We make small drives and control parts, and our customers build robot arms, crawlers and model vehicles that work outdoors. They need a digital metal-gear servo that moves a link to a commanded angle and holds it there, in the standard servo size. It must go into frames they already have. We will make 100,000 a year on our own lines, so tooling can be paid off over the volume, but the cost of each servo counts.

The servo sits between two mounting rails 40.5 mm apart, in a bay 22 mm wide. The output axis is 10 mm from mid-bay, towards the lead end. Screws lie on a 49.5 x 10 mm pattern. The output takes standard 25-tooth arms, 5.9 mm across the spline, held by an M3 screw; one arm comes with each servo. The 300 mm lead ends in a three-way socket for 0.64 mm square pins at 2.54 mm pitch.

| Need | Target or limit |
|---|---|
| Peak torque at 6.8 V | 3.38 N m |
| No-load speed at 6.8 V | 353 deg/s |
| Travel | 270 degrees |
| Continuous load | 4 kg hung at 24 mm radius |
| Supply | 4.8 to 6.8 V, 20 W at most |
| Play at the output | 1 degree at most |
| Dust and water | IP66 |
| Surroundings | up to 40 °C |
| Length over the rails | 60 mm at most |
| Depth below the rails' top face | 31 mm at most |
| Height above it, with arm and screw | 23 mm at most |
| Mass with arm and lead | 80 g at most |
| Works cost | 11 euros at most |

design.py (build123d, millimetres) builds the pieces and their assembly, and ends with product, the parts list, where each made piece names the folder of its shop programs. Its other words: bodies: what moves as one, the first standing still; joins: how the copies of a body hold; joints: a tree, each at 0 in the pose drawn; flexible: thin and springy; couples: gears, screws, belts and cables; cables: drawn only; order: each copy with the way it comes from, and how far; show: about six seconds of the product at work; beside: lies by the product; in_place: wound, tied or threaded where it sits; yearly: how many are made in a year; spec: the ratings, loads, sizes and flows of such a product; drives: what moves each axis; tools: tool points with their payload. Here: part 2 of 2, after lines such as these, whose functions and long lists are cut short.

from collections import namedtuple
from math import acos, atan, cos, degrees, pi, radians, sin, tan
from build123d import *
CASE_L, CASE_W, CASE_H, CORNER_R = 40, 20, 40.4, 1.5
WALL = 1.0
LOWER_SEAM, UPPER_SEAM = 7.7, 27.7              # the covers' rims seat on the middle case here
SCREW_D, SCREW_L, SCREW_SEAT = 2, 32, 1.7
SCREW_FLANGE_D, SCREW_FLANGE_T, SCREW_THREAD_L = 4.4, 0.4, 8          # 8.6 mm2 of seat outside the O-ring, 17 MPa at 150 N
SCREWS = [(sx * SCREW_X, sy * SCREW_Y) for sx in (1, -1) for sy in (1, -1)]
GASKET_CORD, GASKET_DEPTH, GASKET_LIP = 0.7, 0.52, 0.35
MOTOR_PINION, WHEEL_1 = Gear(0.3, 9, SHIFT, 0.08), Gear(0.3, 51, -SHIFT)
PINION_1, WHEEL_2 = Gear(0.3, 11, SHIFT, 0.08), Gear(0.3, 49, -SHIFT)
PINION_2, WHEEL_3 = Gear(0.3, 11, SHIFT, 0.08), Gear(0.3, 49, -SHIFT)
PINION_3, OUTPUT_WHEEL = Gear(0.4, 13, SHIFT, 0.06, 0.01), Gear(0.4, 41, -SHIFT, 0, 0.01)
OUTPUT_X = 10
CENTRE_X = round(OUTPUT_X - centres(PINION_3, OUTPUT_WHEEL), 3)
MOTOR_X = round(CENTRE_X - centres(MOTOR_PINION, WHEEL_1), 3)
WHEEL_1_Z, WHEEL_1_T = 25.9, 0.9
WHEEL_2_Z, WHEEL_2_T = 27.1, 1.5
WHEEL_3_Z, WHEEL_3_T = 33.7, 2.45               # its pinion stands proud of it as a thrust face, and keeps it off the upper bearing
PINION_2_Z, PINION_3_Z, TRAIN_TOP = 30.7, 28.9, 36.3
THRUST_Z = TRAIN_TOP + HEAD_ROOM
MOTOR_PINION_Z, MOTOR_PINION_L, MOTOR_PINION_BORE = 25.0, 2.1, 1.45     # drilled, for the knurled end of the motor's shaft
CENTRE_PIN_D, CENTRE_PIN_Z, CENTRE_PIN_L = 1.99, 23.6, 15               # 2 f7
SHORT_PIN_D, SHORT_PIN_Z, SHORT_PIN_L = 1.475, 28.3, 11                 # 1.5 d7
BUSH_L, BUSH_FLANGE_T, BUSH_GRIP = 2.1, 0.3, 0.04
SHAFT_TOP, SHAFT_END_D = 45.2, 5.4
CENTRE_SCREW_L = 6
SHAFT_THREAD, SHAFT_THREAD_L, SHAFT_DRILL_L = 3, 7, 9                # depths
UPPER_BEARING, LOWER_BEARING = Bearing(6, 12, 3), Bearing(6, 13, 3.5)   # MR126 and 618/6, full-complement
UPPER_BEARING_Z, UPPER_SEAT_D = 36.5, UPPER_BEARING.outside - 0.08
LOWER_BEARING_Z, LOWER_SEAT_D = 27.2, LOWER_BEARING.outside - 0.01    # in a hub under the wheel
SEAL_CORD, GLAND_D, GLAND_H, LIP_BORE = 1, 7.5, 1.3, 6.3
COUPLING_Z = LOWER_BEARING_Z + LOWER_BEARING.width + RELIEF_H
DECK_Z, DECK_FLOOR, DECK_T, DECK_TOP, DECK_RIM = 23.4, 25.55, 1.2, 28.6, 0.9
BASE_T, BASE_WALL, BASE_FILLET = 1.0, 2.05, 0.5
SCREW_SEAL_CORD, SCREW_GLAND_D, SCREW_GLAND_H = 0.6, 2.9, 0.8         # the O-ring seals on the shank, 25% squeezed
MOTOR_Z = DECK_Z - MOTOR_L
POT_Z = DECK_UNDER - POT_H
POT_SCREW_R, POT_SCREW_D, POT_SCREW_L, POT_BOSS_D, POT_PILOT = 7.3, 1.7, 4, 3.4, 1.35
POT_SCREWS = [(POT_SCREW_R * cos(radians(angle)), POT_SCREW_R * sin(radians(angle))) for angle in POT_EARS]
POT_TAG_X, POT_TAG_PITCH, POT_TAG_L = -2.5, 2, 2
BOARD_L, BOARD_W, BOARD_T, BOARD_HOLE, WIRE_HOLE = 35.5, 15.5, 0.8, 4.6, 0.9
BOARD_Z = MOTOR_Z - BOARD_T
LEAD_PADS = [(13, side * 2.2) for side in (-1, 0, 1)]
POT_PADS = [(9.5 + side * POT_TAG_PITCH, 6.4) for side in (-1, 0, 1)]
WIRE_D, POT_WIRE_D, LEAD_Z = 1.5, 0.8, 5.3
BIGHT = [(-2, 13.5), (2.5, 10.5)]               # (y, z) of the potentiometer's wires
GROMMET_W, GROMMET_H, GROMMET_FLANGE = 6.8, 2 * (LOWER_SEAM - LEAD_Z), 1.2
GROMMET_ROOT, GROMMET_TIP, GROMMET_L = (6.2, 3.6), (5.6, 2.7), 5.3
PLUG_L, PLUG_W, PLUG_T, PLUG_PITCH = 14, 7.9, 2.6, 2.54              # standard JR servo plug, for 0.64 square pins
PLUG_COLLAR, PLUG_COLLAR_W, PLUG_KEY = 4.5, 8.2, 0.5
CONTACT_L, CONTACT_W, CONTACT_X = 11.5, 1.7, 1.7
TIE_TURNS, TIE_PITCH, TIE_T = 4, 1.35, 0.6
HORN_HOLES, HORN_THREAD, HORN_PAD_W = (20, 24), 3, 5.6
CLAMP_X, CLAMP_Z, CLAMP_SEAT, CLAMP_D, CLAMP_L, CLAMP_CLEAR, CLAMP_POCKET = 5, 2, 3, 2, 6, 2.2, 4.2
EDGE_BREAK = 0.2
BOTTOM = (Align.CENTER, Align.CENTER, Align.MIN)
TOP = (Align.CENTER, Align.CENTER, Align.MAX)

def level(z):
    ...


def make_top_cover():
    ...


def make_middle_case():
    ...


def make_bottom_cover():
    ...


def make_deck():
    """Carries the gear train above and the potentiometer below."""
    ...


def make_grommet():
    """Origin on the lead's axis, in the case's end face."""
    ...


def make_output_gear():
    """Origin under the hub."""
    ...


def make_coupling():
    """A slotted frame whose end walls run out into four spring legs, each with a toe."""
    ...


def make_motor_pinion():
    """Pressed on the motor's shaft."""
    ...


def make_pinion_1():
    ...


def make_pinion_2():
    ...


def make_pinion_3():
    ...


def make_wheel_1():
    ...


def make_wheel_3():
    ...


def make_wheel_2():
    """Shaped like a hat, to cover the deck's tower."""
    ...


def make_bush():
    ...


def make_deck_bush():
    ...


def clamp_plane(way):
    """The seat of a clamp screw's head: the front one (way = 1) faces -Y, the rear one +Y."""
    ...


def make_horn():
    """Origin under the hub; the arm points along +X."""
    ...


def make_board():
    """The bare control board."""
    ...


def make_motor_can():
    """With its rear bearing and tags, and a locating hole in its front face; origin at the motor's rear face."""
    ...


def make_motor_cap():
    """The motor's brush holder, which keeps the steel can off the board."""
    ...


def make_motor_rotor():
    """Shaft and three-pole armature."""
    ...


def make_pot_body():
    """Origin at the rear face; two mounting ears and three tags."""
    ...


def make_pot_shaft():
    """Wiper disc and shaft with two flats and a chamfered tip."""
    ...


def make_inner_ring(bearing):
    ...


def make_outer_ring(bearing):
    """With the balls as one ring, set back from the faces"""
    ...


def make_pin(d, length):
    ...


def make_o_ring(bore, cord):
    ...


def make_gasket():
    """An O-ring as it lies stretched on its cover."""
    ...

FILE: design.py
def make_pan_screw(d, length, head_d, head_h, point, flange_d=None):
    """Pan head with a cross recess, and a flange if one is given; the shank points to -Z."""
    with BuildPart() as screw:
        Cylinder(head_d / 2, head_h, align=BOTTOM)
        fillet(screw.edges().sort_by(Axis.Z)[-1], 0.45 * head_h)
        if flange_d:
            Cylinder(flange_d / 2, SCREW_FLANGE_T, align=BOTTOM)
        with BuildSketch(level(head_h)):
            Rectangle(0.55 * head_d, 0.12 * head_d)
            Rectangle(0.12 * head_d, 0.55 * head_d)
        extrude(amount=-0.6 * head_h, mode=Mode.SUBTRACT)
        Cylinder(d / 2, length - point, align=TOP)
        with Locations((0, 0, point - length)):
            Cone(max(d / 2 - point, 0.1 * d), d / 2, point, align=TOP)
    return screw.part


def make_clamp_screw():
    """ISO 4762 socket cap screw."""
    with BuildPart() as screw:
        Cylinder(1.9, CLAMP_D, align=BOTTOM)
        Cylinder(CLAMP_D / 2, CLAMP_L, align=TOP)
        chamfer([screw.edges().sort_by(Axis.Z)[k] for k in (0, -1)], EDGE_BREAK)
        with BuildSketch(level(CLAMP_D)):
            RegularPolygon(0.75, 6, major_radius=False)
        extrude(amount=-1, mode=Mode.SUBTRACT)
    return screw.part


def make_plug_housing():
    """The wires enter at x = 0, the pins at x = PLUG_L."""
    with BuildPart() as housing:
        for length, width in ((PLUG_L, PLUG_W), (PLUG_COLLAR, PLUG_COLLAR_W)):
            with BuildSketch(Plane.YZ) as section:
                Rectangle(width, PLUG_T)
                chamfer(section.vertices().group_by(Axis.Y)[0], PLUG_KEY)
            extrude(amount=length)
        with GridLocations(0, PLUG_PITCH, 1, 3):
            Box(CONTACT_X + CONTACT_L, CONTACT_W, CONTACT_W, align=(Align.MIN, Align.CENTER, Align.CENTER), mode=Mode.SUBTRACT)
            Box(PLUG_L, 1.1, 1.1, align=(Align.MIN, Align.CENTER, Align.CENTER), mode=Mode.SUBTRACT)
        # Windows of the contacts' latches
        with Locations((PLUG_L / 2 + 1, 0, -PLUG_T / 2)):
            with GridLocations(0, PLUG_PITCH, 1, 3):
                Box(2.5, 1.3, WALL, mode=Mode.SUBTRACT)
    return housing.part


def make_contact():
    """Crimp socket for a 0.64 square pin."""
    with BuildPart() as contact:
        Box(CONTACT_L, CONTACT_W, CONTACT_W, align=(Align.MIN, Align.CENTER, Align.CENTER))
        with Locations((CONTACT_L, 0)):
            Box(6, 0.7, 0.7, align=(Align.MAX, Align.CENTER, Align.CENTER), mode=Mode.SUBTRACT)
    return contact.part


def make_tie():
    """Its axis is X; the four turns round the folded lead are closed rings"""
    with BuildPart() as tie:
        for turn in range(TIE_TURNS):
            with BuildSketch(Plane.YZ.offset((turn - TIE_TURNS / 2) * TIE_PITCH)):
                RectangleRounded(4 * WIRE_D + 2 * TIE_T, 3 * WIRE_D + 2 * TIE_T, WIRE_D / 2 + TIE_T)
            band = extrude(amount=TIE_PITCH, mode=Mode.PRIVATE)
            add(band.fillet(0.25, band.edges().filter_by(Axis.X, reverse=True)))
        with BuildSketch(Plane.YZ):
            RectangleRounded(4 * WIRE_D, 3 * WIRE_D, WIRE_D / 2)
        extrude(amount=TIE_TURNS * TIE_PITCH, both=True, mode=Mode.SUBTRACT)
    return tie.part


SERVO = Location(Plane((CASE_L / 2, 0, CASE_W / 2), x_dir=(0, 1, 0), z_dir=(-1, 0, 0)))
HORN = Pos(-35.2, -12.3) * Rot(Z=91.5)
TIE_AT = (-13.8, 44.2)
TIE = Pos(*TIE_AT, 1.5 * WIRE_D + TIE_T)
PLUG_ROLL = 50
PLUG = Pos(17.5, 33.5, PLUG_COLLAR_W / 2 * sin(radians(PLUG_ROLL)) + (PLUG_T / 2 - PLUG_KEY) * cos(radians(PLUG_ROLL))) * Rot(Z=-51) * Rot(X=PLUG_ROLL)
UP, DOWN = [-1, 0, 0], [1, 0, 0]               # along the output shaft


def at(x, z, y=0, flip=False):
    """A place in the servo's frame. Every gear has an odd count, so a gap stands opposite each tooth on +X."""
    return SERVO * Pos(x, y, z) * Rot(X=180 * flip)


def point(place, *offset):
    return [round(v, 3) for v in (place * Pos(*offset)).position]


def heading(place, *way):
    return [round(v, 3) for v in ((place * Pos(*way)).position - place.position).normalized()]


def strand(k):
    """The two ends of the k-th strand's pass through the tie, in the order in which the lead runs."""
    return [(TIE_AT[0] + way * 3, TIE_AT[1] + (k - 1.5) * WIRE_D, TIE.position.Z) for way in ((-1, 1) if k % 2 == 0 else (1, -1))]


# The ribbon stands on edge; these are points of its middle core, 300 long in all
LIE = 1.5 * WIRE_D
LEAD_PATH = [(17, 30.5, 9.6), (17.5, 36, 8.4), (14.8, 42, 7.2), (9, 45.5, 5.8), (0, 47.2, 3.9), *strand(3),
             (-24, 48.2, LIE), (-35, 50, LIE), (-42, 49.3, LIE), (-47, 43.5, LIE), (-44, 36.3, LIE), (-36, 34.8, LIE), (-25, 39.3, LIE), *strand(0),
             (-3, 39, LIE), (3, 34, LIE), (8.5, 31.5, LIE), (12.2, 35.3, LIE), (8, 40.5, LIE), (-2, 43.6, LIE), *strand(1),
             (-26, 41.6, LIE), (-36, 37.8, LIE), (-42, 38.3, LIE), (-45.2, 43, LIE), (-41, 47.8, LIE), (-33, 48.1, LIE), (-24, 46.6, LIE), *strand(2),
             (-2, 45.2, LIE), (7, 42.4, LIE + 0.3), (12.8, 38.8, LIE + 0.9)]


def core(side, finish):
    """One core of the lead, from its pad on the board through the grommet to its contact; side 1 lies uppermost."""
    outside = [point(SERVO, CASE_L / 2 + GROMMET_L, -side * WIRE_D, LEAD_Z), *[[x, y, round(z + side * WIRE_D, 3)] for x, y, z in LEAD_PATH], point(PLUG, 0, side * PLUG_PITCH, 0)]
    ways = [[round(v, 3) for v in ((Vector(c) - Vector(b)).normalized() + (Vector(b) - Vector(a)).normalized()).normalized()] for a, b, c in zip(outside, outside[1:], outside[2:])]
    ways = [[round(way[0]), 0, 0] if abs(p[0] - TIE_AT[0]) < 4 else way for p, way in zip(outside[1:], ways)]
    along, into = heading(SERVO, 1, 0, 0), heading(PLUG, 1, 0, 0)
    through = [(point(SERVO, *LEAD_PADS[1 - side], BOARD_Z + BOARD_T + WIRE_D / 2), along),
               (point(SERVO, CASE_L / 2 - BASE_WALL - GROMMET_FLANGE, -side * WIRE_D, LEAD_Z), along), (outside[0], along),
               *zip(outside[1:-1], ways), (outside[-1], into), (point(PLUG, CONTACT_X, side * PLUG_PITCH, 0), into)]
    return {"d": WIRE_D, "finish": finish, "through": [["case", p, way] for p, way in through]}


def pot_wire(side, finish):
    """From a tag of the potentiometer to its hole in the board, with a bight that lets the board be lifted."""
    x, y = POT_PADS[1 + side]
    stops = [((OUTPUT_X + POT_TAG_X, -side * POT_TAG_PITCH, POT_Z - POT_TAG_L), DOWN), ((x, *BIGHT[0]), DOWN),
             ((x, *BIGHT[1]), heading(SERVO, 0, 1, 0)), ((x, y, BOARD_Z + BOARD_T), DOWN)]
    return {"d": POT_WIRE_D, "finish": finish, "through": [["case", point(SERVO, *stop), way] for stop, way in stops]}


if __name__ == "__main__":
    gasket, contact, clamp_screw = make_gasket(), make_contact(), make_clamp_screw()
    case_screw, screw_seal = make_pan_screw(SCREW_D, SCREW_L, 3.6, 1.6, 1.2, SCREW_FLANGE_D), make_o_ring(SCREW_D, SCREW_SEAL_CORD)
    pot_screw = make_pan_screw(POT_SCREW_D, POT_SCREW_L, 3.2, 1.41, 1.36)
    assembly = Compound(children=[
        SERVO * make_middle_case(),  # Middle case-1
        SERVO * make_top_cover(),  # Top cover-1
        SERVO * make_bottom_cover(),  # Bottom cover-1
        SERVO * make_deck(),  # Gear deck-1
        at(0, UPPER_SEAM - GASKET_DEPTH / 2) * gasket,  # Upper gasket-1
        at(0, LOWER_SEAM + GASKET_DEPTH / 2) * gasket,  # Lower gasket-1
        at(CASE_L / 2, LEAD_Z) * make_grommet(),  # Grommet-1
        *[at(x, SCREW_SEAT, y, flip=True) * case_screw for x, y in SCREWS],  # Case screw
        *[at(x, SCREW_SEAT + SCREW_GLAND_H / 2, y) * screw_seal for x, y in SCREWS],  # Screw O-ring
        at(MOTOR_X, MOTOR_Z) * make_motor_can(),  # Motor can-1
        at(MOTOR_X, MOTOR_Z) * make_motor_cap(),  # Motor end cap-1
        at(MOTOR_X, MOTOR_Z) * make_motor_rotor(),  # Motor rotor-1
        at(MOTOR_X, MOTOR_PINION_Z) * make_motor_pinion(),  # Motor pinion-1
        at(CENTRE_X, WHEEL_1_Z + WHEEL_1_T, flip=True) * make_wheel_1(),  # Wheel 1-1
        at(CENTRE_X, WHEEL_1_Z) * make_pinion_1(),  # Pinion 1-1
        at(MOTOR_X, WHEEL_2_Z) * make_wheel_2(),  # Wheel 2-1
        at(MOTOR_X, PINION_2_Z) * make_pinion_2(),  # Pinion 2-1
        at(CENTRE_X, WHEEL_3_Z) * make_wheel_3(),  # Wheel 3-1
        at(CENTRE_X, TRAIN_TOP, flip=True) * make_pinion_3(),  # Pinion 3-1
        at(OUTPUT_X, LOWER_BEARING_Z) * make_output_gear(),  # Output gear-1
        at(OUTPUT_X, COUPLING_Z) * make_coupling(),  # Coupling-1
        at(CENTRE_X, CENTRE_PIN_Z) * make_pin(CENTRE_PIN_D, CENTRE_PIN_L),  # Centre pin-1
        at(MOTOR_X, SHORT_PIN_Z) * make_pin(SHORT_PIN_D, SHORT_PIN_L),  # Short pin-1
        at(CENTRE_X, DECK_FLOOR + BUSH_FLANGE_T, flip=True) * make_deck_bush(),  # Deck bush-1
        at(CENTRE_X, THRUST_Z) * make_bush(),  # Bush-1
        at(OUTPUT_X, UPPER_BEARING_Z) * make_inner_ring(UPPER_BEARING),  # Upper bearing inner ring-1
        at(OUTPUT_X, UPPER_BEARING_Z) * make_outer_ring(UPPER_BEARING),  # Upper bearing outer ring-1
        at(OUTPUT_X, LOWER_BEARING_Z) * make_inner_ring(LOWER_BEARING),  # Lower bearing inner ring-1
        at(OUTPUT_X, LOWER_BEARING_Z) * make_outer_ring(LOWER_BEARING),  # Lower bearing outer ring-1
        at(OUTPUT_X, UPPER_BEARING_Z + UPPER_BEARING.width + GLAND_H - SEAL_CORD / 2) * make_o_ring(UPPER_BEARING.bore, SEAL_CORD),  # Shaft O-ring-1
        at(OUTPUT_X, SHAFT_TOP) * make_pan_screw(SHAFT_THREAD, CENTRE_SCREW_L, 4.8, 1.8, 0.36),  # Centre screw-1
        at(OUTPUT_X, POT_Z) * make_pot_body(),  # Potentiometer body-1
        at(OUTPUT_X, POT_Z) * make_pot_shaft(),  # Potentiometer shaft-1
        *[at(OUTPUT_X + x, POT_Z, y, flip=True) * pot_screw for x, y in POT_SCREWS],  # Potentiometer screw
        at(0, BOARD_Z) * make_board(),  # Control board-1
        HORN * make_horn(),  # Horn-1
        *[HORN * Location(clamp_plane(way)) * clamp_screw for way in (1, -1)],  # Clamp screw
        PLUG * make_plug_housing(),  # Plug housing-1
        *[PLUG * Pos(CONTACT_X, side * PLUG_PITCH) * contact for side in (1, 0, -1)],  # Plug contact
        TIE * make_tie(),  # Tie-1
    ])


def put(*copies, way=UP, travel=25, **more):
    return {"put": list(copies), "from": way, "travel": travel, **more}


def numbered(name, count):
    return [f"{name}-{k + 1}" for k in range(count)]


def hinge(name, x, z, **more):
    return {"name": name, "type": "hinge", "on": "case", "moves": name, "at": point(SERVO, x, 0, z), "axis": UP, **more}


def mesh(follows, drive, small, large, between):
    return {"follows": follows, "drive": drive, "ratio": -large.teeth / small.teeth, "between": between}


MOTOR = "brushed DC motor 17 x 20, 3-pole, 6.8 V, 22,000 rpm, 2.85 mN m/A, 0.81 ohm, nylon end cap, knurled shaft"
GASKET = "silicone O-ring 33 x 0.7, 50 Shore A"
UPPER, LOWER = "ball bearing MR126 6x12x3, full-complement, 17 balls, open, greased", "ball bearing 618/6 6x13x3.5, full-complement, 14 balls, open, greased"
GEAR_STEEL = "case-hardening steel 16MnCr5"
GREASE = "synthetic lithium grease with MoS2, NLGI 2, -40 to 130 C"
POT = "servo potentiometer 5 kohm, 11 mm, endless, 330 degree track"
PLUG_NAME = "JR servo plug, 3-way 2.54 mm, 3 A, with crimp contacts"

product = {
    "name": "Digital metal-gear servo, 30 kg cm",
    "yearly": 100000,
    "pieces": {
        "Middle case": {"folder": "middle_case", "material": "aluminium 6063-T6", "finish": "#b0102c anodised aluminium"},
        "Top cover": {"folder": "top_cover", "material": "PA6-GF30", "finish": "#242426 plastic"},
        "Bottom cover": {"folder": "bottom_cover", "material": "PA6-GF30", "finish": "#242426 plastic"},
        "Gear deck": {"folder": "gear_deck", "material": "PA6-GF30", "finish": "#242426 plastic"},
        "Grommet": {"folder": "grommet", "material": "rubber EPDM", "finish": "black rubber"},
        "Motor pinion": {"folder": "motor_pinion", "material": "brass C360", "finish": "brass"},
        "Wheel 1": {"folder": "wheel_1", "material": "aluminium 7075-T6", "finish": "#74726a anodised aluminium"},
        "Pinion 1": {"folder": "pinion_1", "material": GEAR_STEEL, "finish": "steel"},
        "Wheel 2": {"folder": "wheel_2", "material": GEAR_STEEL, "finish": "steel"},
        "Pinion 2": {"folder": "pinion_2", "material": GEAR_STEEL, "finish": "steel"},
        "Wheel 3": {"folder": "wheel_3", "material": GEAR_STEEL, "finish": "steel"},
        "Pinion 3": {"folder": "pinion_3", "material": GEAR_STEEL, "finish": "steel"},
        "Output gear": {"folder": "output_gear", "material": GEAR_STEEL, "finish": "nickel",
                        "threads": [{"male": False, "d": SHAFT_THREAD, "pitch": 0.5, "from": [0, 0, SHAFT_TOP - LOWER_BEARING_Z], "to": [0, 0, SHAFT_TOP - LOWER_BEARING_Z - SHAFT_THREAD_L]}]},
        "Coupling": {"folder": "coupling", "material": "acetal (POM)", "finish": "white plastic", "flexible": True},
        "Bush": {"folder": "bush", "material": "brass C360", "finish": "brass"},
        "Deck bush": {"folder": "deck_bush", "material": "brass C360", "finish": "brass"},
        "Control board": {"folder": "control_board", "material": "FR4", "finish": "green plastic"},
        "Horn": {"folder": "horn", "material": "aluminium 6061-T6", "finish": "#8a9094 anodised aluminium"},
        "Motor can": {"bought": MOTOR, "material": "steel", "finish": "zinc steel", "grams": 11.5},
        "Motor end cap": {"bought": MOTOR, "material": "PA6", "finish": "white plastic", "grams": 0.5},
        "Motor rotor": {"bought": MOTOR, "material": "steel", "finish": "steel", "grams": 6},
        "Potentiometer body": {"bought": POT, "material": "PBT", "finish": "#2d6a4a plastic", "grams": 0.8},
        "Potentiometer shaft": {"bought": POT, "material": "brass", "finish": "brass", "grams": 0.7},
        "Upper bearing inner ring": {"bought": UPPER, "material": "bearing steel 100Cr6", "finish": "steel", "grams": 0.4},
        "Upper bearing outer ring": {"bought": UPPER, "material": "bearing steel 100Cr6", "finish": "steel", "grams": 0.85},
        "Lower bearing inner ring": {"bought": LOWER, "material": "bearing steel 100Cr6", "finish": "steel", "grams": 0.5},
        "Lower bearing outer ring": {"bought": LOWER, "material": "bearing steel 100Cr6", "finish": "steel", "grams": 1.35},
        "Centre pin": {"bought": "hardened and ground dowel pin 2x15, tolerance f7", "material": "bearing steel 100Cr6", "finish": "steel", "grams": 0.37},
        "Short pin": {"bought": "hardened and ground dowel pin 1.5x11, tolerance d7", "material": "bearing steel 100Cr6", "finish": "steel", "grams": 0.15},
        "Upper gasket": {"bought": GASKET, "material": "silicone", "finish": "#b8401f rubber"},
        "Lower gasket": {"bought": GASKET, "material": "silicone", "finish": "#b8401f rubber"},
        "Shaft O-ring": {"bought": "ORING 6x1", "material": "rubber NBR", "finish": "black rubber"},
        "Screw O-ring": {"bought": "ORING 2x0.6", "material": "rubber NBR", "finish": "black rubber"},
        "Case screw": {"bought": "washer-head tapping screw for plastics 2x32, cross recess, head 4.4, plain shank", "material": "steel", "finish": "blackened steel", "grams": 0.85,
                       "threads": [{"male": True, "d": SCREW_D, "pitch": -0.9, "from": [0, 0, SCREW_THREAD_L - SCREW_L], "to": [0, 0, -SCREW_L]}]},
        "Potentiometer screw": {"bought": "TAPPING 1.7x4", "finish": "zinc steel"},
        "Centre screw": {"bought": "small pan head screw M3x6, cross recess, with locking patch", "material": "steel", "finish": "blackened steel", "grams": 0.5,
                         "threads": [{"male": True, "d": SHAFT_THREAD, "pitch": 0.5, "from": [0, 0, 0], "to": [0, 0, -CENTRE_SCREW_L]}]},
        "Clamp screw": {"bought": "ISO4762 M2x6", "finish": "stainless steel"},
        "Plug housing": {"bought": PLUG_NAME, "material": "PA6", "finish": "#101010 plastic", "grams": 0.2},
        "Plug contact": {"bought": PLUG_NAME, "material": "phosphor bronze", "finish": "gold", "grams": 0.08},
        "Tie": {"bought": "twist tie, plastic-coated wire", "material": "PVC", "finish": "white plastic", "grams": 0.1},
    },
    "bodies": {
        "case": ["Middle case-1"],
        "output": ["Output gear-1", "Centre screw-1", "Upper bearing inner ring-1", "Lower bearing outer ring-1", "Coupling-1", "Potentiometer shaft-1"],
        "gear 3": ["Wheel 3-1", "Pinion 3-1"],
        "gear 2": ["Wheel 2-1", "Pinion 2-1"],
        "gear 1": ["Wheel 1-1", "Pinion 1-1"],
        "motor": ["Motor rotor-1", "Motor pinion-1"],
    },
    "joins": [
        ["Motor pinion-1", "Motor rotor-1", "press"],
        ["Pinion 1-1", "Wheel 1-1", "press"],
        ["Pinion 2-1", "Wheel 2-1", "press"],
        ["Pinion 3-1", "Wheel 3-1", "press"],
        ["Deck bush-1", "Gear deck-1", "press"],
        ["Bush-1", "Top cover-1", "press"],
        ["Centre pin-1", "Deck bush-1", "press"],
        ["Short pin-1", "Gear deck-1", "press"],
        ["Upper bearing outer ring-1", "Top cover-1", "press"],
        ["Lower bearing outer ring-1", "Output gear-1", "press"],
        ["Lower bearing inner ring-1", "Gear deck-1", "press"],
        ["Coupling-1", "Output gear-1", "clamp"],
        ["Coupling-1", "Potentiometer shaft-1", "press"],
        ["Motor can-1", "Gear deck-1", "press"],
        ["Motor can-1", "Middle case-1", "glue"],
        ["Control board-1", "Motor can-1", "solder"],
    ],
    "joints": [
        hinge("output", OUTPUT_X, UPPER_BEARING_Z, range=[-135, 135]),
        hinge("gear 3", CENTRE_X, WHEEL_3_Z),
        hinge("gear 2", MOTOR_X, WHEEL_3_Z),
        hinge("gear 1", CENTRE_X, WHEEL_1_Z + WHEEL_1_T),
        hinge("motor", MOTOR_X, DECK_Z),
    ],
    "couples": [
        mesh("gear 3", "output", PINION_3, OUTPUT_WHEEL, ["Pinion 3-1", "Output gear-1"]),
        mesh("gear 2", "gear 3", PINION_2, WHEEL_3, ["Pinion 2-1", "Wheel 3-1"]),
        mesh("gear 1", "gear 2", PINION_1, WHEEL_2, ["Pinion 1-1", "Wheel 2-1"]),
        mesh("motor", "gear 1", MOTOR_PINION, WHEEL_1, ["Motor pinion-1", "Wheel 1-1"]),
    ],
    # At stall 4.7 A x 2.85 mN m/A x 354.6 x 0.72 = 3.42 N m, where 0.72 is what teeth and pins pass in grease at a friction of 0.13. The current limit
    # is trimmed to 3.38 N m on the torque tester; a third of that for good. 22,000 rpm, less 5% for drag, / 354.6 = 0.17 s for 60 degrees
    "drives": [{"joint": "output", "by": ["Motor can-1", "Motor rotor-1"], "rated": 1.1, "peak": 3.38, "speed": 353, "brake": False}],
    "tools": [{"on": "Output gear-1", "at": point(SERVO, OUTPUT_X + HORN_HOLES[1], 0, SHAFT_TOP), "payload_kg": 4}],
    # Supply rail: 4.8 to 6.8 V from the receiver, 2.9 A at most, through the plug and the red and brown cores (22 AWG) to the board.
    # Logic rail: 3.3 V, 5 mA, from the board's regulator, for the controller, the low-side gates and the potentiometer.
    # Motor: H-bridge of two N- and two P-channel MOSFETs (5 A, 20 A in pulses), pulsed at 16 kHz with dead time; its two tags are soldered into the board.
    # A shunt in the brown core's return, read by an amplifier, gives the supply current, and the controller narrows the pulses to keep it at 2.9 A. At stall that is 62%,
    # and 4.7 A in the winding; a 220 uF polymer capacitor takes the ripple off the plug. After 2 s of stall, or above 70 C, it falls back to the continuous torque.
    # Potentiometer: the controller's analogue input, by three thin wires, with 1 megohm to 3.3 V. An open wiper thus reads out of range, and the motor stays off.
    # Command pulses: the orange core. There is no brake or stop button.
    "cables": [core(1, "#4a2216 plastic"), core(0, "#c8281c plastic"), core(-1, "#f08418 plastic"),
               pot_wire(1, "black plastic"), pot_wire(0, "white plastic"), pot_wire(-1, "red plastic")],
    # The train takes 0.4 g of grease, in the bores and on the pins, thrust faces and teeth; the O-rings get a film of it
    "order": [
        {"group": "gear 1", "steps": [{"put": ["Wheel 1-1"]}, put("Pinion 1-1")]},
        {"group": "gear 2", "steps": [{"put": ["Wheel 2-1"]}, put("Pinion 2-1")]},
        {"group": "gear 3", "steps": [{"put": ["Wheel 3-1"]}, put("Pinion 3-1", way=DOWN)]},
        {"group": "motor", "steps": [{"put": ["Motor can-1", "Motor end cap-1", "Motor rotor-1"]}, put("Motor pinion-1")]},
        {"group": "output", "steps": [{"put": ["Output gear-1"]}, put("Coupling-1", way=DOWN), put("Lower bearing outer ring-1", "Lower bearing inner ring-1", way=DOWN)]},
        {"group": "top", "steps": [{"put": ["Top cover-1"]}, put("Upper gasket-1", way=DOWN), put("Bush-1", way=DOWN), put("Shaft O-ring-1", way=DOWN, grease=GREASE),
                                   put("Upper bearing outer ring-1", "Upper bearing inner ring-1", way=DOWN)]},
        {"group": "deck", "steps": [{"put": ["Gear deck-1"]}, put("Deck bush-1"), put("Potentiometer body-1", "Potentiometer shaft-1", way=DOWN),
                                    put(*numbered("Potentiometer screw", 2), way=DOWN), put("@gear 1", way=[0, 0, 1], grease=GREASE), put("Centre pin-1"), put("Short pin-1")]},
        {"group": "bottom", "steps": [{"put": ["Bottom cover-1"]}, put("Lower gasket-1"), put(*numbered("Screw O-ring", 4), way=DOWN)]},
        {"group": "horn", "steps": [{"put": ["Horn-1"]}, put("Clamp screw-1", way=heading(HORN, 0, -1, 0), travel=14), put("Clamp screw-2", way=heading(HORN, 0, 1, 0), travel=14)]},
        {"put": ["Middle case-1"]},
        put("@deck"),
        put("@motor", way=DOWN, travel=30),
        # The potentiometer is first turned to half its resistance, which lays its flats along the case
        put("@output", grease=GREASE),
        put("@gear 2", grease=GREASE),
        put("@gear 3", grease=GREASE),
        put("@top"),
        # The lead, with grommet and plug on it, is soldered to the board first; the plug is listed where it comes to rest
        {"group": "board", "steps": [{"put": ["Control board-1"]}, put("Grommet-1")]},
        put("@board", way=DOWN),
        put("@bottom", way=DOWN),
        # Tightened crosswise to 150 N, until both covers seat on the middle case
        put(*numbered("Case screw", 4), way=DOWN, travel=40),
        put("Centre screw-1", travel=10),
        put("Plug housing-1", *numbered("Plug contact", 3), way=[0, 0, 1]),
        {"put": ["Tie-1"], "in_place": "wound"},
        put("@horn", way=[0, 0, 1]),
    ],
    # Horn and clamp screws are packed loose; the user fits them under the centre screw, with thread lock on the clamp screws
    "beside": ["Horn-1", "Clamp screw-1", "Clamp screw-2"],
    "show": [{"move": {"output": 135}, "seconds": 1.5}, {"move": {"output": -135}, "seconds": 2.5}, {"move": {"output": 45}, "seconds": 1.3}, {"move": {"output": 0}, "seconds": 0.7}],
    # 60 g for the servo, and 3 g estimated for the horn with its screws
    "spec": {"grams": 63, "volts": 6.8, "watts": 20, "ip": 66, "loads": [{"joint": "output", "newton_metres": 3.38}]},
}
